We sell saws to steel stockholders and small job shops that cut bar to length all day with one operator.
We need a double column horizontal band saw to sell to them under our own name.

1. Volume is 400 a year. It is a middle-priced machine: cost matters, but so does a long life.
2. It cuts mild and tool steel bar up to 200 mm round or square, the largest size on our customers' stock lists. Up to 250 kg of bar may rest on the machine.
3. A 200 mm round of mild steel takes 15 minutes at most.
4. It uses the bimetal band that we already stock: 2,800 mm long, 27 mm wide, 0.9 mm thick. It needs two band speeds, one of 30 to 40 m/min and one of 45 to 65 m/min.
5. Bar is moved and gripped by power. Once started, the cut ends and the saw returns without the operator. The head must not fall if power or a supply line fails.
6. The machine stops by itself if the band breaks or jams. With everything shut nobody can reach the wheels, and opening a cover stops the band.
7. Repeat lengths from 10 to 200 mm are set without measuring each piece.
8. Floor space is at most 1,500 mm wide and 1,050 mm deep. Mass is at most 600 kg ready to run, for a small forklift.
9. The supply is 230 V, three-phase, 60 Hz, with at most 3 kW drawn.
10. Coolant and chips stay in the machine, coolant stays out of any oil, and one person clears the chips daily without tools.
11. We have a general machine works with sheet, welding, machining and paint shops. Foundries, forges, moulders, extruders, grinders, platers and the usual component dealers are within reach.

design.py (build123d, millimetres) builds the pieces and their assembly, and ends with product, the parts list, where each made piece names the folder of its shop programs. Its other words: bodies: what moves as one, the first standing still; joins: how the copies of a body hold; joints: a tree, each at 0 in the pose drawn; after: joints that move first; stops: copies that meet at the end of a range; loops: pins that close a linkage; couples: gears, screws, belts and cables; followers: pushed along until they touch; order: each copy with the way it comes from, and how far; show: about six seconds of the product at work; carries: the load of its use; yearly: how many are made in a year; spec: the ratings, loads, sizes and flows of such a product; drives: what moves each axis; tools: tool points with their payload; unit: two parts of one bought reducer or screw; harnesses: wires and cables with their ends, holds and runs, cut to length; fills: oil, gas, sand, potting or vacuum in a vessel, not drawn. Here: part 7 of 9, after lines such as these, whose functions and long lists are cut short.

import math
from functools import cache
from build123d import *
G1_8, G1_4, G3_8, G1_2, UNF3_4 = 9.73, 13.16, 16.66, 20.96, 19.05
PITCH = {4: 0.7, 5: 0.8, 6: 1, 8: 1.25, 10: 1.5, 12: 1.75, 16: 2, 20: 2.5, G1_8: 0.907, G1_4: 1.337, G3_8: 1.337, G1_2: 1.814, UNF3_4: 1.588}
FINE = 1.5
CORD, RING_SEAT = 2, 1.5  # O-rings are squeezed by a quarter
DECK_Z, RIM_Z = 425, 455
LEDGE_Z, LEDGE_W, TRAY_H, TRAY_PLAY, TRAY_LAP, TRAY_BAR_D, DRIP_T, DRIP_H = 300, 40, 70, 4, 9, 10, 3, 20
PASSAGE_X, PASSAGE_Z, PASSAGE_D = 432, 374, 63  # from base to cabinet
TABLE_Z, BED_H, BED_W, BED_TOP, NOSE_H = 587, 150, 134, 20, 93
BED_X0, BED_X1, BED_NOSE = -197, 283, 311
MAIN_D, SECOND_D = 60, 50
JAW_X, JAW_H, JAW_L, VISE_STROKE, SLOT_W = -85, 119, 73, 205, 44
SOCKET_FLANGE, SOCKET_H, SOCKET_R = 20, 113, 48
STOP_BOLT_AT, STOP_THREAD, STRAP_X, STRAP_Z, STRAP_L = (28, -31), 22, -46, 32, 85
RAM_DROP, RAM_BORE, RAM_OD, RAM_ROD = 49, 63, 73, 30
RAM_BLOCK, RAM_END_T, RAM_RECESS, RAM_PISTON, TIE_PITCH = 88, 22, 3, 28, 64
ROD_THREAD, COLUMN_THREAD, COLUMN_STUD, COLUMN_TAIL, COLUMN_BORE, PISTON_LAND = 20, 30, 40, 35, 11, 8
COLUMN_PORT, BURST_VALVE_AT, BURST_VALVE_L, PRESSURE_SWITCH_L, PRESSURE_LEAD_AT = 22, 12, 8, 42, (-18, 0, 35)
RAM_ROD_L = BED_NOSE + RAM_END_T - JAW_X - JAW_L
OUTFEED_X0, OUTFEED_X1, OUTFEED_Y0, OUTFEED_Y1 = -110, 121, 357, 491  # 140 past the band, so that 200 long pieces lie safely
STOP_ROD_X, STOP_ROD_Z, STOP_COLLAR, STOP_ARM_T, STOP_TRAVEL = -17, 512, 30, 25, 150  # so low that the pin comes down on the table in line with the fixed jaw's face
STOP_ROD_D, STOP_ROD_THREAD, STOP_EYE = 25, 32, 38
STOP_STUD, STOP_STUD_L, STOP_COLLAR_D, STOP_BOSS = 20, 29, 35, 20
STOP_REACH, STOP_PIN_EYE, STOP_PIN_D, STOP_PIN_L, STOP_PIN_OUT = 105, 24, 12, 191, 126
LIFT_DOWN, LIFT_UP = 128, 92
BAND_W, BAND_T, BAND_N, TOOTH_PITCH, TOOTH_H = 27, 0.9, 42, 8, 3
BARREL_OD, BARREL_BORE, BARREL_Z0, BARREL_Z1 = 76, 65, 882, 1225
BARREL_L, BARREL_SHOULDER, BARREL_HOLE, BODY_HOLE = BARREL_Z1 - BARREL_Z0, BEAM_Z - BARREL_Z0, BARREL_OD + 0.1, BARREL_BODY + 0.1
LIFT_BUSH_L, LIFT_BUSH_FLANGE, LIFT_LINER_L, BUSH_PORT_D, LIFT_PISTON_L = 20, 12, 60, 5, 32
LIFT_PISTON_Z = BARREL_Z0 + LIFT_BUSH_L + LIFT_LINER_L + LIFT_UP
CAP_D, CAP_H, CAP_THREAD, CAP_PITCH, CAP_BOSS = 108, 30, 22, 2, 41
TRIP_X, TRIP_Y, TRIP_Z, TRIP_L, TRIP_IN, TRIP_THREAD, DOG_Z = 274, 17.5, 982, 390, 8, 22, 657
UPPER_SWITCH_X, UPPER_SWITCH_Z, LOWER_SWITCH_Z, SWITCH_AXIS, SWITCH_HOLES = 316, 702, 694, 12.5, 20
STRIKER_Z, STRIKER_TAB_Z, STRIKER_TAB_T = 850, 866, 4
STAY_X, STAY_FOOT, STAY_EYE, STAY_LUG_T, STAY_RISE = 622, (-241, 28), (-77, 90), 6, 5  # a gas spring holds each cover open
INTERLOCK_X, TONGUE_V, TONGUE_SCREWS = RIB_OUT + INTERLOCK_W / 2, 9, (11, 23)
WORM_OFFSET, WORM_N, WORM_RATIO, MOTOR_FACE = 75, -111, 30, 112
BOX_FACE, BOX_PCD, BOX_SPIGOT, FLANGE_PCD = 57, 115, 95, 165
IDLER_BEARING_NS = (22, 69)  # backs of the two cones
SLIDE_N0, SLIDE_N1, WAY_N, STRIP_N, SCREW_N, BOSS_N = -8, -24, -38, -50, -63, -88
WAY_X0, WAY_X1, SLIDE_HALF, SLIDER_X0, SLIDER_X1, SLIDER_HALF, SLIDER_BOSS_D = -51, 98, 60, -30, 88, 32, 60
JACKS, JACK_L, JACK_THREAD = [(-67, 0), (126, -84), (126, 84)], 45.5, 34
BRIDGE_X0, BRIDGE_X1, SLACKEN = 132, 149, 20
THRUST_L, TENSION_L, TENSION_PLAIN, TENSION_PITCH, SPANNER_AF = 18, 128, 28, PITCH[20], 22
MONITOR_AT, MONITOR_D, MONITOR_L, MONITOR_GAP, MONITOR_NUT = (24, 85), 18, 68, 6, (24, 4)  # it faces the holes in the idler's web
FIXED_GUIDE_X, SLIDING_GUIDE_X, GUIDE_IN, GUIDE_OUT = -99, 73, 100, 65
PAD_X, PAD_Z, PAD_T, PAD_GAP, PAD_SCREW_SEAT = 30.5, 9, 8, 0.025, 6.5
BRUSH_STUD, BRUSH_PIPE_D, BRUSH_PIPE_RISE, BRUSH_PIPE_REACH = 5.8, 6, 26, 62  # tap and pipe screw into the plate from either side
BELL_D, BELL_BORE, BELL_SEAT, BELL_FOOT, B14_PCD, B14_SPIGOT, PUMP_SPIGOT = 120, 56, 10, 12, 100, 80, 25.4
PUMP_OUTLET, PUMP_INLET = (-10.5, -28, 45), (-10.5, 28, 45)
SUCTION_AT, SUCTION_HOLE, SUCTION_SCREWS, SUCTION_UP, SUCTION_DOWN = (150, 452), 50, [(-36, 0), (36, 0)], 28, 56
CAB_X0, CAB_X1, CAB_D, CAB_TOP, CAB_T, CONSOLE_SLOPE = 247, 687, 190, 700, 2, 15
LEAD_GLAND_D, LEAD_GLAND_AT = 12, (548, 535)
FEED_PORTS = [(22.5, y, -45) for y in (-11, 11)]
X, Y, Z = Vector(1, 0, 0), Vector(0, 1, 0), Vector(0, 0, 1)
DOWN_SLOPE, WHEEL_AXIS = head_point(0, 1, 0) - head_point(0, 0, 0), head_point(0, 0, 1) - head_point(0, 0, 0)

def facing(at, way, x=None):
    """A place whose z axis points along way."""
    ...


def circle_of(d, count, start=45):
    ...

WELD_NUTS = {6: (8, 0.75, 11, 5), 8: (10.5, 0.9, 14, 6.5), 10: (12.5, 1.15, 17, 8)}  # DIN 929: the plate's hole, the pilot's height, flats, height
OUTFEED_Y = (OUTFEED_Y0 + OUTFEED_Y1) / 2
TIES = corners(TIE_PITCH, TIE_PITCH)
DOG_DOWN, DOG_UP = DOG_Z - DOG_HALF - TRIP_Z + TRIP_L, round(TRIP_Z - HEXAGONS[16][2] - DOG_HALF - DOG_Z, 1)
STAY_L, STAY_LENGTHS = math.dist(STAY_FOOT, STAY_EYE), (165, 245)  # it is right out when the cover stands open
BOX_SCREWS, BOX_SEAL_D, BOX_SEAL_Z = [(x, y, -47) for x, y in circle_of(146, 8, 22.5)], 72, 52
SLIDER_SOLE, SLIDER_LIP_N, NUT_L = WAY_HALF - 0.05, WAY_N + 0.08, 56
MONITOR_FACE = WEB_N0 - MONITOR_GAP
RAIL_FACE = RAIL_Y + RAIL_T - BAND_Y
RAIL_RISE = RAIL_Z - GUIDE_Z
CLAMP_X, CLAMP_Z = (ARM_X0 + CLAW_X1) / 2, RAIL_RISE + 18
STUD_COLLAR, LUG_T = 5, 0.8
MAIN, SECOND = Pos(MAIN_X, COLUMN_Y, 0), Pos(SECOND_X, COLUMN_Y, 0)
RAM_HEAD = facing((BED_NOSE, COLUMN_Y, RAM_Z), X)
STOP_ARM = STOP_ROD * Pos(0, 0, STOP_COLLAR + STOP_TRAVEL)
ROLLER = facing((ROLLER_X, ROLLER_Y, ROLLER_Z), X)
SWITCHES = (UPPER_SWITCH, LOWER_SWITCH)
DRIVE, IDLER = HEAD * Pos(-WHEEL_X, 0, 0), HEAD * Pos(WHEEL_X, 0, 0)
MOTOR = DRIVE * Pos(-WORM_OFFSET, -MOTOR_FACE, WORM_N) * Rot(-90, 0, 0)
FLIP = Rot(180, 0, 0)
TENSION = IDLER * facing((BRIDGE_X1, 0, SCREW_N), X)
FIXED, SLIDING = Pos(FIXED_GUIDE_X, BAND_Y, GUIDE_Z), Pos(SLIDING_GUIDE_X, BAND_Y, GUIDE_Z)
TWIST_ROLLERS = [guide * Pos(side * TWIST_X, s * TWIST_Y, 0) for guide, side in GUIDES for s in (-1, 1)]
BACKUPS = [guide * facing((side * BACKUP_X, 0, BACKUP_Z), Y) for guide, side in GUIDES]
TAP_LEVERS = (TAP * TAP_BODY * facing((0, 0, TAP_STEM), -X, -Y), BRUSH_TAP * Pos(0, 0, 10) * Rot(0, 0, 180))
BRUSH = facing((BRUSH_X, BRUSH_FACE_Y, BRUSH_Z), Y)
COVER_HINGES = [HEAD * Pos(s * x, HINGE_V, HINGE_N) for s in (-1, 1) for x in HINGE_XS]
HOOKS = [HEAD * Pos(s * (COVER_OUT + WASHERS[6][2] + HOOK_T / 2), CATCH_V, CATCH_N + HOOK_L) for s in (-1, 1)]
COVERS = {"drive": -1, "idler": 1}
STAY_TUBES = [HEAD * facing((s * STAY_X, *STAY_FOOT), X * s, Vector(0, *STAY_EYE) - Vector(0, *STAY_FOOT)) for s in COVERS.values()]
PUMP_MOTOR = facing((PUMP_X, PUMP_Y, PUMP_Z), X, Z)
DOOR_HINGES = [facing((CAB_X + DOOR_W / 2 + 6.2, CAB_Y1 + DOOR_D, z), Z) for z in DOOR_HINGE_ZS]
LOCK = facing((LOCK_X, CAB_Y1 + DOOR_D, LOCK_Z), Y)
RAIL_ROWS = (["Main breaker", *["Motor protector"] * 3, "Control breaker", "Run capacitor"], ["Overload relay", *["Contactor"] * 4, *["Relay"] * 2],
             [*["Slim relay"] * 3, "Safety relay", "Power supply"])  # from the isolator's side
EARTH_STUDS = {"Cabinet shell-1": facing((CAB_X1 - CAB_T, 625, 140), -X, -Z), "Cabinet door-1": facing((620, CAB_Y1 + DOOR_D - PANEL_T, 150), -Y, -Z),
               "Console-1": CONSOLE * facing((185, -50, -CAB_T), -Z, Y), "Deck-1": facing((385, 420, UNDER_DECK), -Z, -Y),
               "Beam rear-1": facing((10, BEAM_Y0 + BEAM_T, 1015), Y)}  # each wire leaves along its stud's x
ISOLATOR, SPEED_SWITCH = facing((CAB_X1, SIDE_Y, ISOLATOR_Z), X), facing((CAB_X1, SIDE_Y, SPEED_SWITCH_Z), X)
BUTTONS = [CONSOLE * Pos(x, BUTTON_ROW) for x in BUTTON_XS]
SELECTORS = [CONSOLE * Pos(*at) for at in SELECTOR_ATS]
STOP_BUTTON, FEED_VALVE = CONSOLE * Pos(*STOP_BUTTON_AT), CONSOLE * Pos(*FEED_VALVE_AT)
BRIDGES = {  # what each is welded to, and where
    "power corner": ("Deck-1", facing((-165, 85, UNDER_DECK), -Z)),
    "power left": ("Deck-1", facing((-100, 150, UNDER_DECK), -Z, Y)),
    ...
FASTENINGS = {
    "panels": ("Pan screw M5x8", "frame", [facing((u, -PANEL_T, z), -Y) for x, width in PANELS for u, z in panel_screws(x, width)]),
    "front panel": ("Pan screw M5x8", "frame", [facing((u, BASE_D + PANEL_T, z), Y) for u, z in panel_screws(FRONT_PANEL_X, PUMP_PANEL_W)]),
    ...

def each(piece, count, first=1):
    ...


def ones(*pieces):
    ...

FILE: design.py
def fasteners(purpose):
    """The copies of one set of FASTENINGS."""
    piece, _, places = FASTENINGS[purpose]
    earlier = list(FASTENINGS.values())[:list(FASTENINGS).index(purpose)]
    return each(piece, len(places), 1 + sum(len(p) for name, _, p in earlier if name == piece))


def on_rail(row):
    return [copy for kind in dict.fromkeys(row) for copy in each(kind, row.count(kind))]


def bridges(*plates):
    return [f"Tie bridge-{k}" for k, (plate, _) in enumerate(BRIDGES.values(), 1) if plate in plates]


def xyz(v):
    return [round(c, 5) for c in v]


def origin(place):
    return xyz(place.position)


def axis(place):
    return xyz(Plane(place).z_dir)


def put(copies, way=None, travel=60):
    step = {"put": [copies] if isinstance(copies, str) else copies}
    return step if way is None else {**step, "from": xyz(way), "travel": travel}


def led(copies, *moves):
    return {**put(copies), "path": [xyz(move) for move in moves]}


def fit(*purposes):
    """Steps that run each set of fasteners in along its own axis."""
    steps = []
    for purpose in purposes:
        piece, _, places = FASTENINGS[purpose]
        length = piece.rpartition("x")[2]
        ways = {}
        for copy, at in zip(fasteners(purpose), places):
            ways.setdefault(tuple(axis(at)), []).append(copy)
        steps += [put(copies, way, int(length) + 2 if length.isdigit() else 22) for way, copies in ways.items()]
    return steps


def reach(purpose, *moves):
    """Steps for fasteners that lie inside: their way out, in each seat's own directions."""
    return [led(copy, *[(at * Pos(move)).position - at.position for move in moves]) for copy, at in zip(fasteners(purpose), FASTENINGS[purpose][2])]


def group(name, *steps):
    return {"group": name, "steps": list(steps)}


def thread(male, d, pitch, start, end):
    return {"male": male, "d": d, "pitch": pitch, "from": xyz(start), "to": xyz(end)}


def made(material, finish, *names):
    return {name: {"folder": name.lower().replace(" ", "_"), "material": material, "finish": finish} for name in names}


def unit(name, parts):
    """A bought unit: each part's material, finish and grams."""
    return {part: {"bought": name, "material": material, "finish": finish, "grams": grams} for part, (material, finish, grams) in parts.items()}


def standard(piece):
    kind, _, size = piece.rpartition(" ")
    norm, finish = {"Pan screw": ("ISO7045", "zinc steel"), "Cap screw": ("ISO4762", BLACK), "Painted screw": ("ISO4762", WHITE), "Painted bolt": ("ISO4017", WHITE),
                    "Guide screw": ("ISO4762", ORANGE), "Guide bolt": ("ISO4017", ORANGE), "Guide nut": ("ISO4032", ORANGE), "Set screw": ("ISO4026", BLACK),
                    "Bolt": ("ISO4017", BLACK), "Nut": ("ISO4032", BLACK), "Earth nut": ("ISO4032", "zinc steel"),
                    "Thin nut": ("ISO4035", WHITE), "Lock nut": ("ISO7040", "zinc steel"), "Washer": ("ISO7089", "zinc steel")}[kind]
    return {"bought": f"{norm} {size}", "finish": finish}


def joint(name, kind, on, place, moves=None, **more):
    return {"name": name, "type": kind, "on": on, "moves": moves or name, "at": origin(place), "axis": axis(place), **more}


def joined(how, first, *others):
    return [[other, first, how] for other in others]


GREY, WHITE, ORANGE, BLACK = "#555555 paint", "#dcdcdc paint", "#d9780f paint", "blackened steel"
S235, S355, DC01, C45, IRON, BRONZE = "mild steel S235", "structural steel S355", "steel DC01", "steel C45", "cast iron", "bronze CuSn12"
GALVANISED, NBR, DUCTILE, BEARING_STEEL = "galvanised steel DX51D", "rubber NBR", "ductile iron", "bearing steel 100Cr6"

DUCT_NAMES, RAIL_NAMES = ("Lower duct", "Upper duct", "Riser duct"), ("DIN rail", "Contactor rail", "Supply rail")
PIECES = {
    **made(S235, GREY, "Base floor", "Foot", "Rear wall", "Front wall", "Left wall", "Right wall", "Splash lip", "Partition", "Deck web", "Tank baffle", "Tank top", "Pump shelf",
           "Tank dome", "Dome front", "Tray ledge", "Deck", "Left pad", "Right pad", "Large deck tube", "Small deck tube", "Switch post", "Post cap", "Roller post", "Motor stand", "Motor plate", "Roller hood",
           "Column foot", "Cylinder head", "Cylinder cap", "Stop arm", "Tank cover", "Suction lid", "Drain boss", "Plate boss", "Console ledge", "Shelf collar", "Tray handle", "Drip strip"),
    **made(DC01, GREY, "Chip tray", "Tie bridge", "Sump panel", "Pump panel", "Outlet blank", "Bed end cover", "Bulkhead", "Cabinet shell", "Cabinet floor", "Cabinet shelf",
           "Fascia", "Sill", "Console", "Cabinet door"),
    **made(IRON, GREY, "Bed", "Column socket", "Moving jaw", "Outfeed table", "Pump bracket", "Drive wheel", "Idler wheel"),
    **made(S355, GREY, "Vise barrel"),
    **made(S355, WHITE, "Lift barrel", "Guide sleeve", "Keeper strip"),
    **made(C45, "chrome", "Main column", "Vise rod"),
    **made(S355, "chrome", "Second column"),
    **made(C45, "steel", "Jaw slider", "Wear plate", "Stop rod", "Roller", "Roller shaft", "Drive shaft", "Idler shaft", "Hub cap", "Guide rail", "Manifold"),
    **made(DC01, "steel", "Bearing spacer"),
    **made(IRON, "steel", "Lift piston", "Vise piston"),
    **made(BRONZE, "bronze", "Lift bush", "Lift liner bush", "Gland bush"),
    **made(NBR, "black rubber", "Cover gasket", "Suction gasket", "Passage seal"),
    **made("foam", "black rubber", "Console gasket"),
    **made("PVC", "#555555 plastic", "Large cable bush", "Small cable bush"),
    **made(S235, WHITE, "Back plate", "Top flange", "Rib", "Drive gusset", "Small gusset", "Idler gusset", "Catch lug", "Cheek", "Inner cheek", "Rail pad", "Beam top", "Beam front", "Beam rear",
           "Barrel seat", "Sleeve seat", "Column tube", "Tube end", "Trip block", "Striker tab", "Band fence", "Drive case floor", "Idler case floor", "Trough floor", "Stay lug"),
    **made(C45, WHITE, "Lift cap", "Barrel collar", "Thrust collar"),
    **made(S235, WHITE, "Drive case end", "Idler case end"),
    **made(DC01, WHITE, "Drive cover", "Idler cover", "Cover web"),
    **made(DUCTILE, WHITE, "Bearing housing", "Slide base", "Tension slider"),
    **made(C45, BLACK, "Trip rod", "Trip dog", "End washer", "Wheel washer", "Jack screw", "Tension screw"),
    **made(S235, BLACK, "Transport strap", "Brush bracket"),
    **made(S235, "zinc steel", "Cover hook", "Coolant nozzle"),
    **made(GALVANISED, "zinc steel", "Mounting plate"),
    **made(DC01, BLACK, "Roller shim"),
    **made(DUCTILE, ORANGE, "Fixed arm", "Sliding arm"),
    **made(C45, ORANGE, "Fixed guide head", "Sliding guide head"),
    **made(DC01, ORANGE, "Fixed guard", "Sliding guard", "Cover apron"),
    **{piece: standard(piece) for piece in [name for name, _, _ in FASTENINGS.values()] + ["Nut M16", "Thin nut M20", "Set screw M5x8", "Set screw M6x16"]},
    "Tie rod": {"bought": "ROD M10x310", "finish": GREY},
    "Bleed ball": {"bought": "BALL 5"},
    "Drive pin": {"bought": "ISO2338 4x20"},
    **unit("ground steel bar 12 h6, cut to 191", {"Stop pin": ("steel", "steel", 170)}),
    "Catch pin": {"bought": "ISO2338 8x40"},
    "Jaw dowel": {"bought": "ISO2338 10x24"},
    "Lift piston O-ring": {"bought": "ORING 31x2", "material": NBR},
    "Vise piston O-ring": {"bought": "ORING 21x2", "material": NBR},
    "Barrel O-ring": {"bought": "ORING 69x2", "material": NBR},
    "Manifold O-ring": {"bought": "ORING 66x2", "material": NBR},
    "Cartridge O-ring": {"bought": "ORING 16.4x2.2", "material": NBR},
    "Lift bush O-ring": {"bought": "ORING 66x2", "material": NBR},
    "Cap O-ring": {"bought": "ORING 66x2", "material": NBR},
    "End pin": {"bought": "ISO2338 3x12"},
    "Back-up pin": {"bought": "ISO2338 8x50", "finish": ORANGE},
    "Circlip": {"bought": "bore circlip DIN 472 80 x 2.5, groove 83.5 x 2.65", "material": "spring steel", "finish": BLACK, "grams": 24, "flexible": True},
    "Shaft circlip": {"bought": "shaft circlip DIN 471 35 x 1.5, groove 33 x 1.6", "material": "spring steel", "finish": BLACK, "grams": 4, "flexible": True},
    **unit("sealed ball bearing 6310-2RS, 50 x 110 x 27", {"Wheel bearing outer": (BEARING_STEEL, "steel", 780), "Wheel bearing inner": (BEARING_STEEL, "steel", 320)}),
    **unit("sealed ball bearing 6307-2RS, 35 x 80 x 21", {"Drive bearing outer": (BEARING_STEEL, "steel", 320), "Drive bearing inner": (BEARING_STEEL, "steel", 140)}),
    **unit("sealed ball bearing 608-2RS, 8 x 22 x 7", {"Back-up bearing outer": (BEARING_STEEL, "steel", 8.5), "Back-up bearing inner": (BEARING_STEEL, "steel", 3.5)}),
    **unit("hardened bearing spacer ring 8 x 12 x 1", {"Back-up spacer": ("steel", "steel", 0.5)}),
    **unit("axial ball bearing 51104, bore 20, greased", {"Thrust bearing": (BEARING_STEEL, "steel", 24), "Thrust bearing washer": (BEARING_STEEL, "steel", 15)}),
    **unit("Belleville washer 40 x 20.4 x 2.25, 3.15 high when free", {"Disc spring": ("spring steel", BLACK, 16.4)}),
    **unit("radial lip seal, shaft 40, bore 62, 7 wide", {"Hub seal": (NBR, "black rubber", 20)}),
    **unit("hexagon weld nut DIN 929 M6, unplated", {"Weld nut M6": (S235, GREY, 3.2)}),
    **unit("hexagon weld nut DIN 929 M8, unplated", {"Weld nut M8": (S235, GREY, 6.3)}),
    **unit("hexagon weld nut DIN 929 M10, unplated", {"Weld nut M10": (S235, GREY, 11)}),
    **unit("spacer sleeve 6.4 x 12 x 7", {"Nozzle spacer": ("steel", BLACK, 4.5)}),
    **unit("lid strut, gas filled, rod 8, tube 18, stroke 80, 245 between eyes of 8, 300 N", {"Gas spring tube": (S235, "black paint", 91), "Gas spring rod": (C45, "chrome", 60)}),
    **unit("shoulder screw ISO7379 8 x 10, M6", {"Stay screw": ("steel", "zinc steel", 11)}),
    **unit("shoulder screw ISO7379 8 x 20, M6", {"Torque pin": ("steel", "zinc steel", 15)}),
    **unit("flanged rubber bush 8 x 16 x 11", {"Torque bush": (NBR, "black rubber", 2)}),
    **unit("tongue safety interlock switch, 31 wide, 2 NC, 24 V 6 A, with cable gland", {"Cover switch": ("PA6-GF30", "red plastic", 120)}),
    **unit("angled radius actuator for a tongue interlock, two holes M4", {"Switch tongue": ("stainless steel 304", "stainless steel", 19)}),
    **unit("rubber grommet, hole 18, bore 12, wall 12", {"Cheek grommet": (NBR, "black rubber", 3)}),
    **unit("screw plug DIN910 M10x1 with sealing ring", {"Drain plug": ("steel", BLACK, 12)}),
    **unit("sight gauge 118 x 40 with thermometer, two hollow bolts M10 at 80",
           {"Level gauge": ("aluminium", "chrome", 45), "Level gauge glass": ("PC", "clear", 70), "Level gauge bolt": ("steel", "zinc steel", 27)}),
    **unit("hydraulic piston seal 55 x 65 x 8, u-cup", {"Lift seal": ("rubber PU", "blue rubber", 7)}),
    **unit("hydraulic piston seal 53 x 63 x 8, double acting", {"Vise piston seal": ("rubber PU", "blue rubber", 7)}),
    **unit("hydraulic rod seal 30 x 40 x 8, u-cup", {"Vise rod seal": ("rubber PU", "blue rubber", 4)}),
    **unit("hydraulic elbow fitting G1/4, adjustable", {"Oil elbow": ("steel", "zinc steel", 60)}),
    **unit("hydraulic hose nipple G1/4", {"Oil nipple": ("steel", "zinc steel", 28)}),
    **unit("hose burst valve G1/4, screw-in insert, shuts at 4.5 L/min", {"Hose burst valve": ("steel", BLACK, 10)}),
    **unit("hydraulic pressure switch G1/4, 10 to 20 bar, 1 NO, 24 V 2 A, IP67, with lead", {"Pressure switch": ("steel", "zinc steel", 110)}),  # set to 15 bar
    **unit("inductive underspeed monitor M18 x 1, range 12 mm, 3 to 6000 pulses/min, start-up delay, PNP 24 V 0.25 A, IP67, with leads", {"Band monitor": ("brass", "chrome", 70)}),
    **unit("sensor lock nut M18 x 1", {"Monitor nut": ("brass", "chrome", 8)}),
    **unit("hydraulic nipple G1/4 with a crimp sleeve for 6 x 4 tube", {"Lowering nipple": ("steel", "zinc steel", 24)}),
    **unit("long hydraulic swivel elbow G1/8 with a crimp sleeve for 6 x 4 tube", {"Lowering elbow": ("steel", "zinc steel", 45)}),
    **unit("metal-cased wiper ring 60 x 68 x 5", {"Main wiper": (NBR, "black rubber", 8)}),
    **unit("metal-cased wiper ring 50 x 58 x 5", {"Second wiper": (NBR, "black rubber", 7)}),
    **unit("metal-cased wiper ring 30 x 38 x 5", {"Rod wiper": (NBR, "black rubber", 4)}),
    **unit("grease nipple M8x1, straight, cone head", {"Grease nipple": ("steel", BLACK, 7)}),
    **unit("spring lock washer M10, DIN 127 B, 10.2 x 18.1 x 2.2", {"Lock washer": ("spring steel", BLACK, 3)}),
    **unit("large washer 8.4 x 30 x 3", {"Stop washer": ("steel", "zinc steel", 15)}),
    **unit("star knob 28, M6x16 stud", {"Star knob": ("PA6", "black plastic", 12)}),
    **unit("split pillow block with ball bearing, shaft 20, 33.3 high, bolts 95 apart", {"Pillow block": (IRON, GREY, 900), "Pillow block ring": ("steel", "steel", 72)}),
    **unit("reversible synchronous gear motor 80 frame, 230 V 60 W, 30 rpm, 8 N m, cross-drilled shaft", {"Feed motor": ("steel", "zinc steel", 1450), "Feed motor shaft": ("steel", "steel", 30)}),
    **unit("position limit switch 31 x 58, roller plunger, 1 NC 1 NO, 240 V 3 A, conduit gland", {"Limit switch": ("PA6-GF30", "#303030 plastic", 95), "Switch plunger": ("steel", "steel", 13)}),
    **unit("wrapped composite bush 50 x 55 x 40", {"Sleeve bush": ("steel", "bronze", 125)}),
    **unit("hydraulic rod seal 60 x 68 x 6, u-cup", {"Column seal": ("rubber PU", "blue rubber", 5)}),
    **unit("gooseneck machine lamp 24 V 35 W",
           {"Lamp foot": ("PA6", "#484848 plastic", 150), "Lamp neck": ("steel", "#484848 plastic", 400), "Lamp shade": ("PA6", "#484848 plastic", 170), "Lamp glass": ("glass", "clear", 29)}),
    **unit("weld-on bullet hinge 12 x 76", {"Hinge pin half": (S235, WHITE, 42), "Hinge socket half": (S235, WHITE, 30)}),
    **unit("weld-on door hinge 12 x 60", {"Door hinge pin": (S235, GREY, 36), "Door hinge socket": (S235, GREY, 22)}),
    **unit("feather key 8 x 7 x 50 to DIN 6885 A", {"Gearbox key": (C45, "steel", 21)}),
    **unit("feather key 14 x 9 x 50 to DIN 6885 A", {"Wheel key": (C45, "steel", 46)}),
    **unit("hollow-shaft worm gearbox, 75 centres, 30:1, bore 28, IEC 90 B5 input, 230 N m",
           {"Worm box": ("aluminium", "#6a6a6a paint", 6320), "Worm wheel": ("bronze", BLACK, 1500), "Worm": ("steel", "steel", 1080),
            "Worm box screw": ("steel", BLACK, 6), "Worm box seal": (NBR, "black rubber", 16)}),
    **unit("IEC induction motor 90L B5, two-speed 6/4 pole, 0.85/1.5 kW, 1150/1740 rpm, 230 V 60 Hz",
           {"Saw motor": ("aluminium", WHITE, 16000), "Saw motor cowl": ("steel", WHITE, 450), "Saw motor shaft": ("steel", "#909090 plastic", 1500), "Saw motor gland": ("PA6", "black plastic", 20)}),
    **unit("bimetal saw band 2800 x 27 x 0.9, 3 teeth an inch", {"Band": ("spring steel", "#4a4a4a steel", 500)}),
    **unit("tapered roller bearing 30206, cone and cup, bore 30", {"Idler bearing cone": (BEARING_STEEL, "steel", 154), "Idler bearing cup": (BEARING_STEEL, "steel", 76)}),
    **unit("self-locking bearing nut GUK 6, M30x1.5", {"Bearing nut": ("steel", "zinc steel", 43)}),
    **unit("self-locking slotted nut GUK M30x1.5", {"Piston nut": ("steel", "zinc steel", 43)}),
    **unit("carbide-faced band guide pad 46 x 18 x 8, M6", {"Guide pad": ("steel", "steel", 60)}),
    **unit("cam follower bearing 22 x 14, eccentric stud M10", {"Twist roller stud": ("steel", BLACK, 40), "Twist roller": (BEARING_STEEL, BLACK, 30)}),
    **unit("adjustable clamping lever M10 x 50, lever 78 mm", {"Clamping lever": ("zinc", "black paint", 150)}),
    **unit("mini ball valve G1/8 with angled hose tail", {"Coolant tap": ("brass", "chrome", 70), "Coolant tap lever": ("steel", "#a01838 plastic", 8)}),
    **unit("mini angle ball valve G1/8 with hose tail", {"Brush tap": ("brass", "chrome", 45), "Brush tap lever": ("steel", "#a01838 plastic", 8)}),
    **unit("coolant nozzle G1/8 with bendable copper tube 6 x 1 x 75", {"Brush nozzle": ("copper", "copper", 20)}),
    **unit("wire wheel brush 75 x 16, bore 10", {"Wire brush": ("brass-plated wire bristles", "brass", 90)}),
    **unit("shoulder screw ISO7379 10 x 16, M8", {"Brush screw": ("steel", "zinc steel", 25)}),
    **unit("IEC induction motor 80 B14, 0.55 kW, 1700 rpm, 230 V 60 Hz", {"Pump motor": ("aluminium", "grey paint", 9280), "Pump motor shaft": (C45, "steel", 225)}),
    **unit("jaw coupling 19, 40 x 66, keyed bores 19 and 10, 17 N m", {"Pump coupling": ("aluminium", "aluminium", 170)}),
    **unit("hydraulic gear pump 4.2 cm3, four-bolt flange, keyed shaft 10, inlet G3/8, outlet G1/4", {"Gear pump": ("aluminium", "aluminium", 1376), "Gear pump shaft": ("steel", "steel", 32)}),
    **unit("filler breather G1/2", {"Filler cap": ("PA6", "black plastic", 30)}),
    **unit("directional valve NG6, 4/3 centred, A and B to T, 24 V DC, 60 L/min", {"Directional valve": (IRON, "dark grey paint", 1970)}),
    **unit("sandwich valve NG6, pilot check A B, 60 L/min", {"Holding valve": ("steel", BLACK, 923)}),
    **unit("cartridge valve size 8, relief, 3/4-16 UNF, 20 L/min", {"Relief valve": ("steel", "zinc steel", 160)}),  # set to 20 bar
    **unit("cartridge valve size 8, check, 3/4-16 UNF, 20 L/min", {"Check valve": ("steel", "zinc steel", 65)}),
    **unit("taper screw plug DIN906 R1/8, steel, hexagon socket 5", {"Port plug": (S235, BLACK, 3.6)}),
    **unit("pressure gauge 63, 0 to 40 bar, G1/4 swivel below", {"Pressure gauge": ("steel", "black paint", 115)}),
    **unit("hydraulic hose nipple G3/8", {"Suction nipple": ("steel", "zinc steel", 34)}),
    "Suction hose": {"bought": "oil suction hose 16 x 23, cut to 250", "material": NBR, "finish": "black rubber", "grams": 70, "flexible": True},
    **unit("worm-drive hose clip 16 to 27", {"Hose clip": ("stainless steel 430", "stainless steel", 12)}),
    **unit("steel pipe nipple R3/8 x 84, threaded both ends", {"Suction pipe": (S235, "steel", 75)}),
    **unit("steel pipe nipple R3/8 x 80, threaded both ends", {"Return pipe": (S235, "steel", 72)}),
    **unit("suction strainer G3/8, 44 x 62, 125 micron, 12 L/min", {"Suction strainer": ("stainless steel 304", "stainless steel", 90)}),
    **unit("coolant immersion pump 12 L/min, 120 deep, 40 W, 230 V three-phase", {"Coolant pump": (IRON, "grey paint", 3200)}),
    **unit("quarter-turn cam lock 19 x 16 with keyed wing knob",
           {"Lock body": ("zinc", "chrome", 30), "Lock nut": ("steel", "zinc steel", 8), "Lock knob": ("zinc", "black paint", 38), "Lock cam": ("steel", "zinc steel", 15)}),
    **unit("DIN rail 35 x 7.5 x 260", {"DIN rail": ("steel", "zinc steel", 87)}),
    **unit("DIN rail 35 x 7.5 x 295", {"Contactor rail": ("steel", "zinc steel", 99)}),
    **unit("DIN rail 35 x 7.5 x 130", {"Supply rail": ("steel", "zinc steel", 43)}),
    **unit("DIN rail 35 x 7.5 x 169", {"Terminal rail": ("steel", "zinc steel", 55)}),
    **unit("circuit breaker 3-pole D13 400 V", {"Main breaker": ("PA6", "light grey plastic", 330)}),
    **unit("motor protection breaker 3-pole, adjustable, 1 NO auxiliary", {"Motor protector": ("PA6", "light grey plastic", 280)}),
    **unit("circuit breaker 2-pole D2 400 V", {"Control breaker": ("PA6", "light grey plastic", 220)}),
    **unit("contactor 3-pole 9 A, 1 NC mirror contact, coil 24 V DC", {"Contactor": ("PA6", "light grey plastic", 300)}),
    **unit("relay 4 changeover 5 A with rail socket, coil 24 V DC", {"Relay": ("PA6", "black plastic", 90)}),
    **unit("relay 1 changeover 10 A with rail socket, coil 24 V DC", {"Slim relay": ("PA6", "blue plastic", 60)}),
    **unit("thermal overload relay 3-pole, 4 to 6 A, 1 NC, on a rail foot", {"Overload relay": ("PA6", "light grey plastic", 170)}),
    **unit("safety relay, two channels with cross-fault detection, monitored reset, 2 NO 6 A, 24 V DC", {"Safety relay": ("PA6", "yellow plastic", 190)}),
    **unit("motor run capacitor 2.5 uF 450 V in a rail housing", {"Run capacitor": ("PA6", "light grey plastic", 70)}),
    **unit("row of 42 rail terminals 1.5 mm2 17.5 A with earth terminals and bridges", {"Terminal row": ("PA6", "grey plastic", 270)}),
    **unit("rail power supply, 230 V to 24 V DC, limited to 6.5 A", {"Power supply": ("aluminium", "aluminium", 600)}),
    **unit("slotted wiring duct 25 x 40 with lid, cut to 310", {**{duct: ("PVC", "grey plastic", 40) for duct in DUCT_NAMES}, "Duct lid": ("PVC", "grey plastic", 17)}),
    **unit("earth terminal bar, 7 ways 6 mm2", {"Earth bar": ("brass", "brass", 55)}),
    **unit("weld-on earthing stud M6 x 10 with collar 14", {"Earth stud": (S235, "steel", 8)}),
    **unit("rubber grommet, hole 38, bore 32, sheet 2", {"Grommet": (NBR, "black rubber", 6)}),
    **unit("male conduit bush M63 x 1.5 x 26", {"Passage bush": ("PA6", "black plastic", 25)}),
    **unit("gland lock nut M63 x 1.5", {"Passage nut": ("PA6", "black plastic", 5)}),
    **unit("self-adhesive hollow seal strip 8 x 17", {"Door seal": ("rubber EPDM", "black rubber", 90)}),
    **unit("cable gland M20 x 1.5, cable 7 to 13 mm, nylon, IP68", {"Cable gland": ("PA6", "#404040 plastic", 10)}),
    **unit("gland lock nut M20 x 1.5", {"Gland nut": ("PA6", "#404040 plastic", 2)}),
    **unit("cable gland M12 x 1.5, cable 3 to 6.5 mm, nylon, IP68", {"Lead gland": ("PA6", "#404040 plastic", 4)}),
    **unit("gland lock nut M12 x 1.5", {"Lead gland nut": ("PA6", "#404040 plastic", 1)}),
    **unit("main switch 3-pole 25 A, padlockable, 22 mm mounting",
           {"Isolator": ("PA6", "#e0a818 plastic", 60), "Isolator handle": ("PA6", "#d02040 plastic", 12), "Isolator block": ("PA6", "grey plastic", 90)}),
    **unit("rotary cam switch 16 A, pole changing 1-0-2, auxiliary contact open at 0, 22 mm mounting",
           {"Speed switch": ("PA6", "black plastic", 8), "Speed knob": ("PA6", "black plastic", 12), "Speed switch block": ("PA6", "grey plastic", 140)}),
    **unit("panel push button 22 mm, momentary, 1 NO + 1 NC, 10 A",
           {"Push button": ("PA6", "black plastic", 8), "Push button cap": ("PC", "green plastic", 4), "Stop button cap": ("PC", "red plastic", 4),
            "Push button block": ("PA6", "grey plastic", 33)}),
    **unit("panel selector switch 22 mm, 3 positions, 2 NO, 10 A",
           {"Selector": ("PA6", "black plastic", 8), "Selector knob": ("PA6", "black plastic", 8), "Selector block": ("PA6", "grey plastic", 33)}),
    **unit("panel selector switch 22 mm, 3 positions, spring return to centre, 1 NO + 1 changeover, 10 A",
           {"Jog switch": ("PA6", "black plastic", 8), "Jog switch knob": ("PA6", "black plastic", 8), "Jog switch block": ("PA6", "grey plastic", 33)}),
    **unit("panel emergency stop button 22 mm, mushroom 40, turn to release, 2 NC, 10 A",
           {"Emergency stop": ("PA6", "yellow plastic", 8), "Emergency stop head": ("PA6", "red plastic", 18), "Emergency stop block": ("PA6", "grey plastic", 33)}),
    **unit("pressure-compensated flow control valve G1/4, 0.03 to 3 L/min, panel mounting",
           {"Feed valve": ("steel", "zinc steel", 50), "Feed valve knob": ("aluminium", "aluminium", 90), "Feed valve block": ("steel", "zinc steel", 760)}),  # it must regulate from 4 bar
}
OPERATORS = ("Isolator", "Speed switch", "Push button", "Selector", "Jog switch", "Emergency stop", "Feed valve")
THREADS = {
    "Drain plug": [thread(True, 10, 1, (0, 0, 0), (0, 0, -8))],
    "Level gauge bolt": [thread(True, 10, 1.5, Z * -15, Z * -32)],
    **{f"Weld nut M{d}": [thread(False, d, PITCH[d], Z * -pilot, Z * high)] for d, (_, pilot, _, high) in WELD_NUTS.items()},
    "Bed": [thread(False, 10, 1.5, (BED_NOSE, y, z - RAM_DROP), (BED_NOSE - 22, y, z - RAM_DROP)) for y, z in TIES],
    "Grease nipple": [thread(True, 8, 1, Z * 0, Z * -6)],
    "Column socket": [thread(False, 8, 1.25, (STRAP_X, 0, STRAP_Z), (-MAIN_D / 2, 0, STRAP_Z)), thread(False, 8, 1.25, (*STOP_BOLT_AT, SOCKET_H), (*STOP_BOLT_AT, SOCKET_H - STOP_THREAD))],
    "Striker tab": [thread(False, 6, 1, Z * 0, Z * STRIKER_TAB_T)],
    "Oil nipple": [thread(True, G1_4, PITCH[G1_4], Z * 0, Z * -9)],
    "Hose burst valve": [thread(True, G1_4, PITCH[G1_4], Z * 0, Z * BURST_VALVE_L)],
    "Pressure switch": [thread(True, G1_4, PITCH[G1_4], Z * 0, Z * -10)],
    "Lowering nipple": [thread(True, G1_4, PITCH[G1_4], Z * 0, Z * -9)],
    "Lowering elbow": [thread(True, G1_8, PITCH[G1_8], Z * 0, Z * -5)],
    **{screw: [thread(True, 6, 1, Z * 0, Z * -11)] for screw in ("Stay screw", "Torque pin")},
    "Switch tongue": [thread(False, 4, 0.7, (0, y, 0), (0, y, -3)) for y in TONGUE_SCREWS],
    "Oil elbow": [thread(True, G1_4, PITCH[G1_4], (0, 0, 0), (0, 0, -10))],
    "Star knob": [thread(True, 6, 1, (0, 0, 0), (0, 0, -16))],
    "Main column": [thread(True, COLUMN_THREAD, FINE, *[Z * (LIFT_PISTON_Z - TABLE_Z + z) for z in (2 * FINE, COLUMN_STUD)])],
    "Piston nut": [thread(False, COLUMN_THREAD, FINE, Z * 0, Z * 7)],
    "Lift piston": [thread(False, COLUMN_THREAD, FINE, Z * RING_SEAT, Z * LIFT_PISTON_L)],
    "Lift barrel": [thread(True, BARREL_OD, CAP_PITCH, Z * (BARREL_L - CAP_THREAD + 2 * CAP_PITCH), Z * BARREL_L)],
    "Lift cap": [thread(False, BARREL_OD, CAP_PITCH, Z * 0, Z * (CAP_THREAD - 2 * CAP_PITCH))],
    "Jaw slider": [thread(False, ROD_THREAD, FINE, (JAW_L, 0, -RAM_DROP), (JAW_L - 33, 0, -RAM_DROP))],
    "Vise rod": [thread(True, ROD_THREAD, FINE, Z * -3, Z * -30), thread(True, ROD_THREAD, FINE, Z * (RAM_ROD_L + 3), Z * (RAM_ROD_L + RAM_PISTON - 1))],
    "Vise piston": [thread(False, ROD_THREAD, FINE, Z * RING_SEAT, Z * RAM_PISTON)],
    "Outfeed table": [thread(False, STOP_STUD, PITCH[STOP_STUD], *[(STOP_ROD_X, OUTFEED_Y1 - OUTFEED_Y - d, STOP_ROD_Z - DECK_Z) for d in (0, STOP_ROD_THREAD)])],
    "Stop rod": [thread(True, STOP_STUD, PITCH[STOP_STUD], Z * -2 * PITCH[STOP_STUD], Z * -STOP_STUD_L)],
    "Trip block": [thread(False, 16, 2, Z * 0, Z * (TRIP_IN + 3))],
    "Trip rod": [thread(True, 16, 2, Z * TRIP_IN, Z * (5 - TRIP_THREAD))],
    "Worm box": [thread(False, 8, 1.25, (x, y, BOX_FACE), (x, y, BOX_FACE - 14)) for x, y in circle_of(BOX_PCD, 8, 0)]
    + [thread(False, 10, 1.5, (x - WORM_OFFSET, -MOTOR_FACE, z), (x - WORM_OFFSET, 13 - MOTOR_FACE, z)) for x, z in circle_of(FLANGE_PCD, 4)],
    "Slide base": [thread(False, 20, FINE, (x, v, SLIDE_N0), (x, v, SLIDE_N1 + 1)) for x, v in JACKS],
    "Jack screw": [thread(True, 20, FINE, Z * 0, Z * (JACK_THREAD - 2 * FINE))],
    "Tension slider": [thread(False, 20, TENSION_PITCH, (SLIDER_X1, 0, SCREW_N), (SLIDER_X1 - NUT_L, 0, SCREW_N))],
    "Tension screw": [thread(True, 20, TENSION_PITCH, Z * (-TENSION_PLAIN - 2 * TENSION_PITCH), Z * -TENSION_L)],
    "Idler shaft": [thread(True, 30, FINE, Z * IDLER_BEARING_NS[1], Z * (IDLER_BEARING_NS[1] + 11))],
    "Bearing nut": [thread(False, 30, 1.5, Z * 0, Z * 7)],
    "Guide pad": [thread(False, 6, 1, Z * PAD_T, Z * (PAD_T - 6.5))],
    "Twist roller stud": [thread(True, 10, 1.5, Z * 37, Z * 52)],
    "Clamping lever": [thread(True, 10, 1.5, Z * 0, Z * -50)],
    "Coolant tap": [thread(True, G1_8, PITCH[G1_8], Z * 0, Z * -8)],
    **{fitting: [thread(True, G1_8, PITCH[G1_8], Z * 0, Z * -BRUSH_STUD)] for fitting in ("Brush tap", "Brush nozzle")},
    "Brush screw": [thread(True, 8, 1.25, Z * 0, Z * -13)],
    "Pump motor": [thread(False, 6, 1, (x, y, 0), (x, y, -12)) for x, y in circle_of(B14_PCD, 4)],
    "Pump coupling": [thread(False, 5, 0.8, (20, 0, 15), (12.3, 0, 15))],
    "Filler cap": [thread(True, G1_2, PITCH[G1_2], Z * 0, Z * -8)],
    **{valve: [thread(True, UNF3_4, PITCH[UNF3_4], Z * -3, Z * -13)] for valve in ("Relief valve", "Check valve")},
    "Port plug": [{**thread(True, G1_8, PITCH[G1_8], Z * 0, Z * -8), "taper": "1:16"}],
    "Pressure gauge": [thread(True, G1_4, PITCH[G1_4], Z * 0, Z * -10)],
    "Gear pump": [thread(False, size, PITCH[size], at, Vector(at) + way * 12) for size, at, way in ((G1_4, PUMP_OUTLET, Y), (G3_8, PUMP_INLET, -Y))],
    "Suction nipple": [thread(True, G3_8, PITCH[G3_8], Z * 0, Z * -9)],
    "Suction pipe": [{**thread(True, G3_8, PITCH[G3_8], Z * (11 - SUCTION_DOWN), Z * -SUCTION_DOWN), "taper": "1:16"}],
    "Return pipe": [{**thread(True, G3_8, PITCH[G3_8], Z * -11, Z * 0), "taper": "1:16"}],
    "Suction strainer": [thread(False, G3_8, PITCH[G3_8], Z * 0, Z * -13)],
    "Cable gland": [thread(True, 20, 1.5, Z * 0, Z * -9)],
    "Lock body": [thread(True, 19, 1, Z * 0, Z * -16)],
    "Lock nut": [thread(False, 19, 1, Z * 0, Z * 5)],
    **{operator: [thread(True, 22, 1.5, Z * -1, Z * -18)] for operator in OPERATORS},
    **{f"{operator} block": [thread(False, 22, 1.5, Z * -CAB_T, Z * -19)] for operator in OPERATORS},
    "Gland nut": [thread(False, 20, 1.5, Z * 0, Z * 5)],
    "Band monitor": [thread(True, MONITOR_D, 1, Z * (MONITOR_FACE - 10), Z * (MONITOR_FACE - MONITOR_L + 2))],
    "Monitor nut": [thread(False, MONITOR_D, 1, Z * 0, Z * MONITOR_NUT[1])],
    "Lead gland": [thread(True, LEAD_GLAND_D, FINE, Z * 0, Z * -8)],
    "Lead gland nut": [thread(False, LEAD_GLAND_D, FINE, Z * 0, Z * 5)],
    "Passage bush": [thread(True, PASSAGE_D, FINE, Z * 0, Z * 26)],
    "Passage nut": [thread(False, PASSAGE_D, FINE, Z * 0, Z * 5)],
    "Earth stud": [thread(True, 6, 1, Z * STUD_COLLAR, Z * 15)],
}
THREADS["Feed valve block"] += [thread(False, G1_4, PITCH[G1_4], at, Vector(at) - X * 12) for at in FEED_PORTS]

HEAD_FRAME = ones("Back plate", "Top flange", "Drive gusset", "Small gusset", "Idler gusset", "Inner cheek", "Beam top", "Beam front", "Beam rear", "Barrel seat", "Sleeve seat",
                  "Guide sleeve", "Column tube", "Tube end", "Trip block", "Striker tab", "Band fence", "Drive case floor", "Idler case floor", "Trough floor")
HEAD_FRAME += ones("Rail pad", "Drive case end", "Idler case end") + each("Rib", 2) + each("Catch lug", 2) + each("Cheek", 2) + each("Stay lug", 2)
BOX_PARTS = each("Worm box screw", len(BOX_SCREWS)) + each("Worm box seal", 2)
BUTTON_CAPS = ["Push button cap-1", "Stop button cap-1", "Push button cap-2", "Stop button cap-2", *each("Push button cap", 2, 3)]
BODIES = {
    "frame": [],
    "head": HEAD_FRAME + ones("Trip rod", "Nut M16", "Lift barrel", "Lift bush", "Lift liner bush", "Lift cap", "Bleed ball", "Barrel collar", "Lamp foot", "Lamp neck", "Lamp shade", "Lamp glass",
                              "Bearing housing", "Worm box", "Saw motor", "Saw motor cowl", "Saw motor gland", "Band", "Slide base", "Thrust collar", "Guide rail", "Fixed arm", "Fixed guide head",
                              "Back-up pin", "Back-up bearing inner", "Fixed guard", "Brush tap", "Brush nozzle", "Brush bracket", "Brush screw", "Main wiper", "Second wiper", "Lowering elbow",
                              "Grease nipple", "Cap O-ring", "Column seal", "Lift bush O-ring", "Band monitor", "Drive bearing outer", "Wheel bearing outer", "Circlip", "Thrust bearing")
    + bridges("Beam rear-1", "Sleeve seat-1", "Keeper strip-2") + each("Back-up spacer", 2)
    + each("Monitor nut", 2) + each("Sleeve bush", 2) + each("Hinge pin half", 4) + each("Jack screw", 3) + each("Keeper strip", 2) + each("Catch pin", 2)
    + each("Guide pad", 2) + each("Twist roller stud", 2) + each("Disc spring", 2) + each("Stay screw", 2) + each("Cover switch", 2) + each("Cheek grommet", 2) + ["Earth stud-5"] + BOX_PARTS,
    "drive wheel": ones("Drive wheel", "Drive shaft", "Bearing spacer", "Shaft circlip", "Gearbox key", "Wheel key", "Worm wheel", "Drive bearing inner", "Wheel bearing inner", "End washer", "Wheel washer")
    + each("Lock washer", 2) + each("End pin", 2),
    "saw rotor": ones("Saw motor shaft", "Worm"),
    "slider": ones("Tension slider", "Idler shaft", "Bearing nut") + each("Idler bearing cone", 2),
    "idler wheel": ones("Idler wheel", "Hub cap", "Hub seal") + each("Idler bearing cup", 2) + ["Grease nipple-2"],
    "tension screw": ones("Tension screw", "Thrust bearing washer") + each("Thin nut M20", 2),
    "sliding guide": ones("Sliding arm", "Sliding guide head", "Sliding guard", "Clamping lever", "Coolant nozzle", "Nozzle spacer", "Coolant tap")
    + ["Back-up pin-2", "Back-up bearing inner-2"] + each("Back-up spacer", 2, 3) + each("Guide pad", 2, 3) + each("Twist roller stud", 2, 3),
    **{f"twist roller {k}": [f"Twist roller-{k}"] for k in range(1, 5)},
    **{f"back-up roller {k}": [f"Back-up bearing outer-{k}"] for k in (1, 2)},
    "brush": ["Wire brush-1"],
    "coolant tap": ["Coolant tap lever-1"],
    "brush tap": ["Brush tap lever-1"],
    **{f"{side} cover": [f"{side.title()} cover-1", f"Stay lug-{k + 2}", f"Stay screw-{k + 2}", f"Switch tongue-{k}", *each("Hinge socket half", 2, 2 * k - 1)]
       for k, side in enumerate(COVERS, 1)},
    **{f"{side} stay {part}": [f"Gas spring {part}-{k}"] for k, side in enumerate(COVERS, 1) for part in ("tube", "rod")},
    "drive hook": ["Cover hook-1"],
    "idler hook": ["Cover hook-2"],
    "jaw": ones("Moving jaw", "Jaw slider", "Vise rod", "Vise piston", "Vise piston seal", "Vise piston O-ring", "Set screw M6x16") + each("Grease nipple", 2, 3),
    "feed roller": ones("Roller", "Roller shaft", "Feed motor shaft", "Drive pin") + each("Pillow block ring", 2),
    "length stop": ["Stop arm-1", "Clamping lever-2"],
    "stop pin": ["Stop pin-1"],
    "return height": ["Trip dog-1", "Star knob-1"],
    "upper switch": ["Switch plunger-1"],
    "lower switch": ["Switch plunger-2"],
    "oil pump": ones("Pump motor shaft", "Pump coupling", "Set screw M5x8", "Gear pump shaft"),
    "cabinet door": ones("Cabinet door", "Door seal", "Lock body", "Lock nut") + ["Earth stud-2"] + each("Door hinge socket", 2),
    "door lock": ones("Lock knob", "Lock cam"),
    "isolator": ["Isolator handle-1"],
    "speed switch": ["Speed knob-1"],
    "emergency stop": ["Emergency stop head-1"],
    "feed valve": ["Feed valve knob-1"],
    **{f"button {k}": [cap] for k, cap in enumerate(BUTTON_CAPS, 1)},
    **{f"selector {k}": [knob] for k, knob in enumerate(("Jog switch knob-1", "Selector knob-1", "Jog switch knob-2"), 1)},
}
BODIES["idler cover"].append("Cover apron-1")
BODIES["drive cover"].append("Cover web-1")

JOINTS = [
    joint("lift", "slide", "frame", MAIN * Pos(0, 0, BARREL_Z0 + LIFT_BUSH_L + LIFT_LINER_L / 2), "head", range=[-LIFT_DOWN, LIFT_UP]),
    joint("band", "hinge", "head", DRIVE, "drive wheel"),
    joint("saw rotor", "hinge", "head", MOTOR),
    joint("tension", "slide", "head", IDLER * facing((0, 0, SLIDE_N1), X), "slider", range=[-SLACKEN, 0]),
    joint("tension screw", "hinge", "head", TENSION, range=[0, SLACKEN / TENSION_PITCH * 360]),
    joint("idler wheel", "hinge", "slider", IDLER * Pos(0, 0, BAND_N)),
    joint("guide", "slide", "head", SLIDING * facing((CLAMP_X, RAIL_FACE, RAIL_RISE), X), "sliding guide", range=[-GUIDE_IN, GUIDE_OUT], holds_by=["Clamping lever-1", "Guide rail-1"]),
    *[joint(f"twist roller {k}", "hinge", "head" if k < 3 else "sliding guide", at * Pos(0, 0, 11)) for k, at in enumerate(TWIST_ROLLERS, 1)],

    *[joint(f"back-up roller {k}", "hinge", on, at) for k, (at, on) in enumerate(zip(BACKUPS, ("head", "sliding guide")), 1)],
    joint("brush", "hinge", "head", BRUSH * Pos(0, 0, 8)),
    joint("coolant tap", "hinge", "sliding guide", TAP_LEVERS[0], range=[-90, 0]),
    joint("brush tap", "hinge", "head", TAP_LEVERS[1], range=[0, 90]),
    *[joint(f"{side} cover", "hinge", "head", at * facing((0, 0, 0), X), range=[0, 90], after={f"{side} hook": 60}, holds_by=[f"Gas spring tube-{k}", f"Gas spring rod-{k}"])
      for k, (side, at) in enumerate(zip(COVERS, COVER_HINGES[::2]), 1)],
    *[joint(f"{side} stay tube", "hinge", "head", at * Pos(0, 0, STAY_RISE)) for side, at in zip(COVERS, STAY_TUBES)],
    *[joint(f"{side} stay rod", "slide", f"{side} stay tube", at * facing((130, 0, STAY_RISE), X), range=[round(length - STAY_L, 1) for length in STAY_LENGTHS])
      for side, at in zip(COVERS, STAY_TUBES)],
    *[joint(f"{side} hook", "hinge", f"{side} cover", at * facing((0, 0, 0), X), range=[0, 340], holds_by=[f"Cover hook-{k}", *fasteners(f"{side} hook washer")])
      for k, (side, at) in enumerate(zip(COVERS, HOOKS), 1)],
    joint("vise", "slide", "frame", RAM_HEAD, "jaw", range=[0, VISE_STROKE]),
    joint("feed roller", "hinge", "frame", ROLLER),
    joint("length stop", "turn-slide", "frame", STOP_ARM * Pos(0, 0, STOP_ARM_T / 2), range={"slide": [-STOP_TRAVEL, 0]}, holds_by=["Stop arm-1", "Stop rod-1"]),
    joint("stop pin", "slide", "length stop", STOP_ARM * Pos(-STOP_REACH, 0, STOP_ARM_T / 2), range=[STOP_PIN_OUT + STOP_ARM_T - STOP_PIN_L, STOP_PIN_OUT],
          holds_by=["Stop arm-1", "Stop pin-1"], comes_out=True),
    joint("return height", "slide", "head", Pos(TRIP_X, TRIP_Y, DOG_Z), range=[-DOG_DOWN, DOG_UP], holds_by=["Star knob-1", "Trip rod-1"], comes_out=True),
    *[joint(name, "slide", "frame", at * facing((0, 10, SWITCH_AXIS), -Y), range=[0, 6]) for name, at in zip(("upper switch", "lower switch"), SWITCHES)],
    joint("oil pump", "hinge", "frame", PUMP_MOTOR),
    joint("cabinet door", "hinge", "frame", DOOR_HINGES[0] * FLIP, range=[0, 110], after={"door lock": 90}),
    joint("door lock", "hinge", "cabinet door", LOCK, range=[0, 90]),
    joint("isolator", "hinge", "frame", ISOLATOR, range=[-90, 0]),
    joint("speed switch", "hinge", "frame", SPEED_SWITCH, range=[-60, 60]),
    joint("emergency stop", "slide", "frame", STOP_BUTTON * FLIP, range=[0, 4]),
    joint("feed valve", "hinge", "frame", FEED_VALVE, range=[0, 300]),
    *[joint(f"button {k}", "slide", "frame", at * FLIP, range=[0, 4]) for k, at in enumerate(BUTTONS, 1)],
    *[joint(f"selector {k}", "hinge", "frame", at, range=[-45, 45]) for k, at in enumerate(SELECTORS, 1)],
]

# Welds are MAG fillets, but weld nuts and earth studs are resistance welded. Oil threads, and screws that pass into the tank or through the deck, are set in sealant;
# the vise rod and the screws of the head's drive and guides in thread locker.
JOINS = [
    *joined("weld", "Base floor-1", *each("Foot", 4), *ones("Rear wall", "Front wall", "Left wall", "Right wall", "Partition", "Tank baffle")),
    *joined("weld", "Rear wall-1", *ones("Left wall", "Right wall", "Partition", "Tank top", "Deck"), *each("Drain boss", 2), *each("Weld nut M10", 2)),
    *joined("weld", "Front wall-1", *ones("Left wall", "Right wall", "Partition", "Tank top", "Deck", "Splash lip"), *each("Weld nut M8", 4)),
    *joined("weld", "Partition-1", *ones("Tank baffle", "Tank top", "Pump shelf"), "Tray ledge-2"),
    *joined("weld", "Left wall-1", *ones("Pump shelf", "Tray ledge", "Deck")),
    *joined("weld", "Right wall-1", *ones("Tank top", "Tank dome", "Dome front", "Deck")),
    *joined("weld", "Tank top-1", *ones("Deck web", "Tank dome", "Dome front")),
    *joined("weld", "Tank dome-1", *ones("Dome front", "Rear wall")),
    *joined("weld", "Deck-1", *ones("Left pad", "Right pad", "Large deck tube", "Switch post", "Motor stand", "Drip strip"), *each("Small deck tube", 3), *each("Roller post", 2)),
    *[[f"Tie bridge-{k}", plate, "weld"] for k, (plate, _) in enumerate(BRIDGES.values(), 1)],
    *joined("weld", "Switch post-1", "Post cap-1"),
    *joined("weld", "Chip tray-1", "Tray handle-1"),
    *joined("weld", "Roller hood-1", *each("Weld nut M6", 4)),
    *joined("weld", "Column foot-1", "Second column-1"),
    *joined("press", "Bed-1", *each("Jaw dowel", 2)),
    *joined("press", "Column socket-1", "Main column-1"),
    *joined("press", "Roller shaft-1", "Roller-1", *each("Pillow block ring", 2)),
    *joined("press", "Feed motor shaft-1", "Drive pin-1"),
    *joined("press", "Torque bush-1", "Motor plate-1", "Torque pin-1"),
    *joined("press", "Gland bush-1", "Rod wiper-1"),
    *joined("weld", "Suction lid-1", "Suction pipe-1"),
    *joined("clamp", "Suction hose-1", *each("Hose clip", 2)),
    *joined("glue", "Large deck tube-1", "Large cable bush-1"),
    *[[bush, tube, "glue"] for bush, tube in zip(each("Small cable bush", 3), each("Small deck tube", 3))],
    *joined("weld", "Back plate-1", *ones("Top flange", "Drive gusset", "Small gusset", "Idler gusset", "Trip block"), *each("Rib", 2), *each("Catch lug", 2), *each("Cheek", 2),
            *ones("Band fence", "Drive case floor", "Idler case floor"), *each("Stay lug", 2), *each("Hinge pin half", 4)),
    *joined("weld", "Rib-1", *ones("Drive gusset", "Small gusset")),
    *joined("weld", "Rib-2", *ones("Idler gusset", "Striker tab")),
    *joined("weld", "Cheek-1", *ones("Barrel seat", "Beam top", "Beam front", "Beam rear")),
    *joined("weld", "Cheek-2", *ones("Sleeve seat", "Beam top", "Beam front", "Beam rear")),
    *joined("weld", "Inner cheek-1", *ones("Barrel seat", "Beam front", "Beam rear")),
    *joined("weld", "Beam front-1", *ones("Barrel seat", "Sleeve seat", "Rail pad")),
    *[[f"{side.title()} case end-1", plate, "weld"] for side in COVERS for plate in ("Back plate-1", f"{side.title()} case floor-1")],
    *joined("weld", "Trough floor-1", *ones("Back plate", "Beam rear")),
    *joined("weld", "Beam top-1", *ones("Beam front", "Beam rear", "Guide sleeve", "Column tube")),
    *joined("weld", "Sleeve seat-1", "Guide sleeve-1"),
    *joined("weld", "Column tube-1", "Tube end-1"),
    *joined("press", "Guide sleeve-1", *each("Sleeve bush", 2), "Second wiper-1"),
    *joined("press", "Barrel seat-1", "Main wiper-1"),
    *joined("press", "Lift barrel-1", "Lift bush-1", "Lift liner bush-1"),
    *joined("clamp", "Lift barrel-1", "Barrel collar-1"),
    *joined("weld", "Drive cover-1", "Stay lug-3", "Cover web-1", *each("Hinge socket half", 2)),
    *joined("weld", "Idler cover-1", "Stay lug-4", *each("Hinge socket half", 2, 3)),
    *joined("press", "Bearing housing-1", "Drive bearing outer-1"),
    *joined("snap", "Bearing housing-1", "Circlip-1"),
    *joined("snap", "Drive shaft-1", "Shaft circlip-1"),
    *joined("press", "Drive shaft-1", *ones("Drive bearing inner", "Wheel bearing inner", "Drive wheel"), *each("End pin", 2)),
    *joined("press", "Idler wheel-1", *each("Idler bearing cup", 2), *ones("Hub cap", "Hub seal")),
    *joined("press", "Back-up pin-1", "Fixed guide head-1", "Back-up bearing inner-1"),
    *joined("press", "Back-up pin-2", "Sliding guide head-1", "Back-up bearing inner-2"),
    *[["Chip tray-1", ledge, "rests"] for ledge in each("Tray ledge", 2)],
    *joined("weld", "Cabinet shell-1", *ones("Cabinet floor", "Cabinet shelf", "Fascia", "Sill", "Console ledge"), *each("Plate boss", 4), *each("Door hinge pin", 2)),
    *joined("weld", "Cabinet shelf-1", "Shelf collar-1"),
    *joined("weld", "Bulkhead-1", *ones("Cabinet shell", "Cabinet shelf", "Console ledge")),
    *joined("press", "Passage bush-1", "Passage seal-1"),
    *joined("weld", "Cabinet door-1", *each("Door hinge socket", 2)),
    *[[device, rail, "snap"] for rail, row in zip(ones(*RAIL_NAMES), RAIL_ROWS) for device in on_rail(row)],
    *joined("snap", "Terminal rail-1", "Terminal row-1"),
    *[[lid, duct, "snap"] for lid, duct in zip(each("Duct lid", 3), ones(*DUCT_NAMES))],
    *[[f"Earth stud-{k}", plate, "weld"] for k, plate in enumerate(EARTH_STUDS, 1)],
    *joined("glue", "Cabinet door-1", "Door seal-1"),
]


def guide_steps(side, k):
    """The fixed (k = 1) or sliding (k = 2) guide is built on the bench."""
    name = side.title()
    return group(
        f"{side} guide", put(f"{name} guide head-1"), put([f"Back-up bearing inner-{k}", f"Back-up bearing outer-{k}"], Z, 30),
        put(each("Back-up spacer", 2, 2 * k - 1), Z, 30), put(f"Back-up pin-{k}", Y, 55),
        *[put(pad, -Z, 25) for pad in each("Guide pad", 2, 2 * k - 1)], *fit(f"{side} pads", f"{side} squaring"),
        *[put([f"Twist roller stud-{j}", f"Twist roller-{j}"], -Z, 60) for j in (2 * k - 1, 2 * k)], *fit(f"{side} rollers"),
        put(f"{name} arm-1", Z), *fit(f"{side} head"))


def behind(guide, shift, screw):
    """A guide is pushed along the rail while the screw that it hides is run in."""
    return {**put(screw, Y), "aside": {copy: xyz(X * shift) for step in guide["steps"] for copy in step["put"]}}


def cover_steps(side, k):
    """A cover is slid onto its pins while it stands open; then its gas spring is screwed to it."""
    name, outward = f"{side} cover", X * COVERS[side]
    apron = [put("Cover apron-1", FRONT), *fit("apron", "apron nuts")] if side == "idler" else []
    return [put(f"Cover switch-{k}", FRONT), *fit(f"{side} switch"), put([f"Gas spring tube-{k}", f"Gas spring rod-{k}"], outward), put(f"Stay screw-{k}", outward),
            group(name, put(f"{name.capitalize()}-1"), put([*each("Hinge socket half", 2, 2 * k - 1), f"Stay lug-{k + 2}", *["Cover web-1"] * (side == "drive")], REAR, 120), put(f"Switch tongue-{k}", REAR, 120),
                  *fit(f"{side} hook washer"), put(f"Cover hook-{k}", outward), *fit(f"{side} hook", f"{side} hook nut", f"{side} tongue"), *apron),
            {**put(f"@{name}", X, 25), "turn": {"at": origin(COVER_HINGES[0]), "axis": xyz(X), "angle": 90}}, put(f"Stay screw-{k + 2}", outward)]


FRONT, REAR = WHEEL_AXIS, -WHEEL_AXIS
FIXED_GUIDE, SLIDING_GUIDE, RAIL_SCREWS = guide_steps("fixed", 1), guide_steps("sliding", 2), fasteners("guide rail")
ON_CONSOLE = {"Push button": BUTTON_CAPS, "Selector": ["Selector knob-1"], "Jog switch": each("Jog switch knob", 2), "Emergency stop": ["Emergency stop head-1"],
              "Feed valve": ["Feed valve knob-1"]}
ORDER = [
    # base weldment
    put("Base floor-1"), put("Partition-1", Z), put("Tank baffle-1", X),
    group("front wall", put("Front wall-1"), put(each("Weld nut M8", 4), -Y)), put("@front wall", Y), put("Right wall-1", X), put("Tank top-1", -Y), put("Dome front-1", Z, 300), put("Tank dome-1", Z, 300),
    group("rear wall", put("Rear wall-1"), put(each("Weld nut M10", 2) + each("Drain boss", 2), Y)), put("@rear wall", -Y), put("Left wall-1", -X),
    put("Deck web-1", Z, 300), put("Pump shelf-1", Z, 300), put(each("Tray ledge", 2), Z, 200),
    put(bridges("Rear wall-1", "Front wall-1", "Left wall-1", "Right wall-1"), Z, 250),
    group("deck", put("Deck-1"), put(bridges("Deck-1")[:-2] + ["Earth stud-4", "Drip strip-1"], -Z), *fit("earth Deck-1"), put(bridges("Deck-1")[-2:], Z)), put("@deck", Z), put("Splash lip-1", Z),
    put(each("Foot", 4), -Z),
    put(ones("Left pad", "Right pad", "Large deck tube", "Switch post", "Motor stand") + each("Small deck tube", 3) + each("Roller post", 2), Z),
    put("Post cap-1", Z),
    put(["Large cable bush-1"] + each("Small cable bush", 3), Z, 75), led("Passage bush-1", Y * -40, Z * -80, Y * -350, X * -350, Y * -150),
    # tanks and pumps
    put(each("Drain plug", 2), -Y), put(ones("Level gauge", "Level gauge glass"), -Y), put(each("Level gauge bolt", 2), -Y), put("Outlet blank-1", -X), *fit("outlet"),
    led("Coolant pump-1", Y * 240, Z * 400), *reach("coolant pump", Z * 165, Y * 230, Z * 200),
    group("tray", put("Chip tray-1"), put("Tray handle-1", Z)), led("@tray", (Y - X) * (TRAY_LAP + TRAY_PLAY), Z * 200),
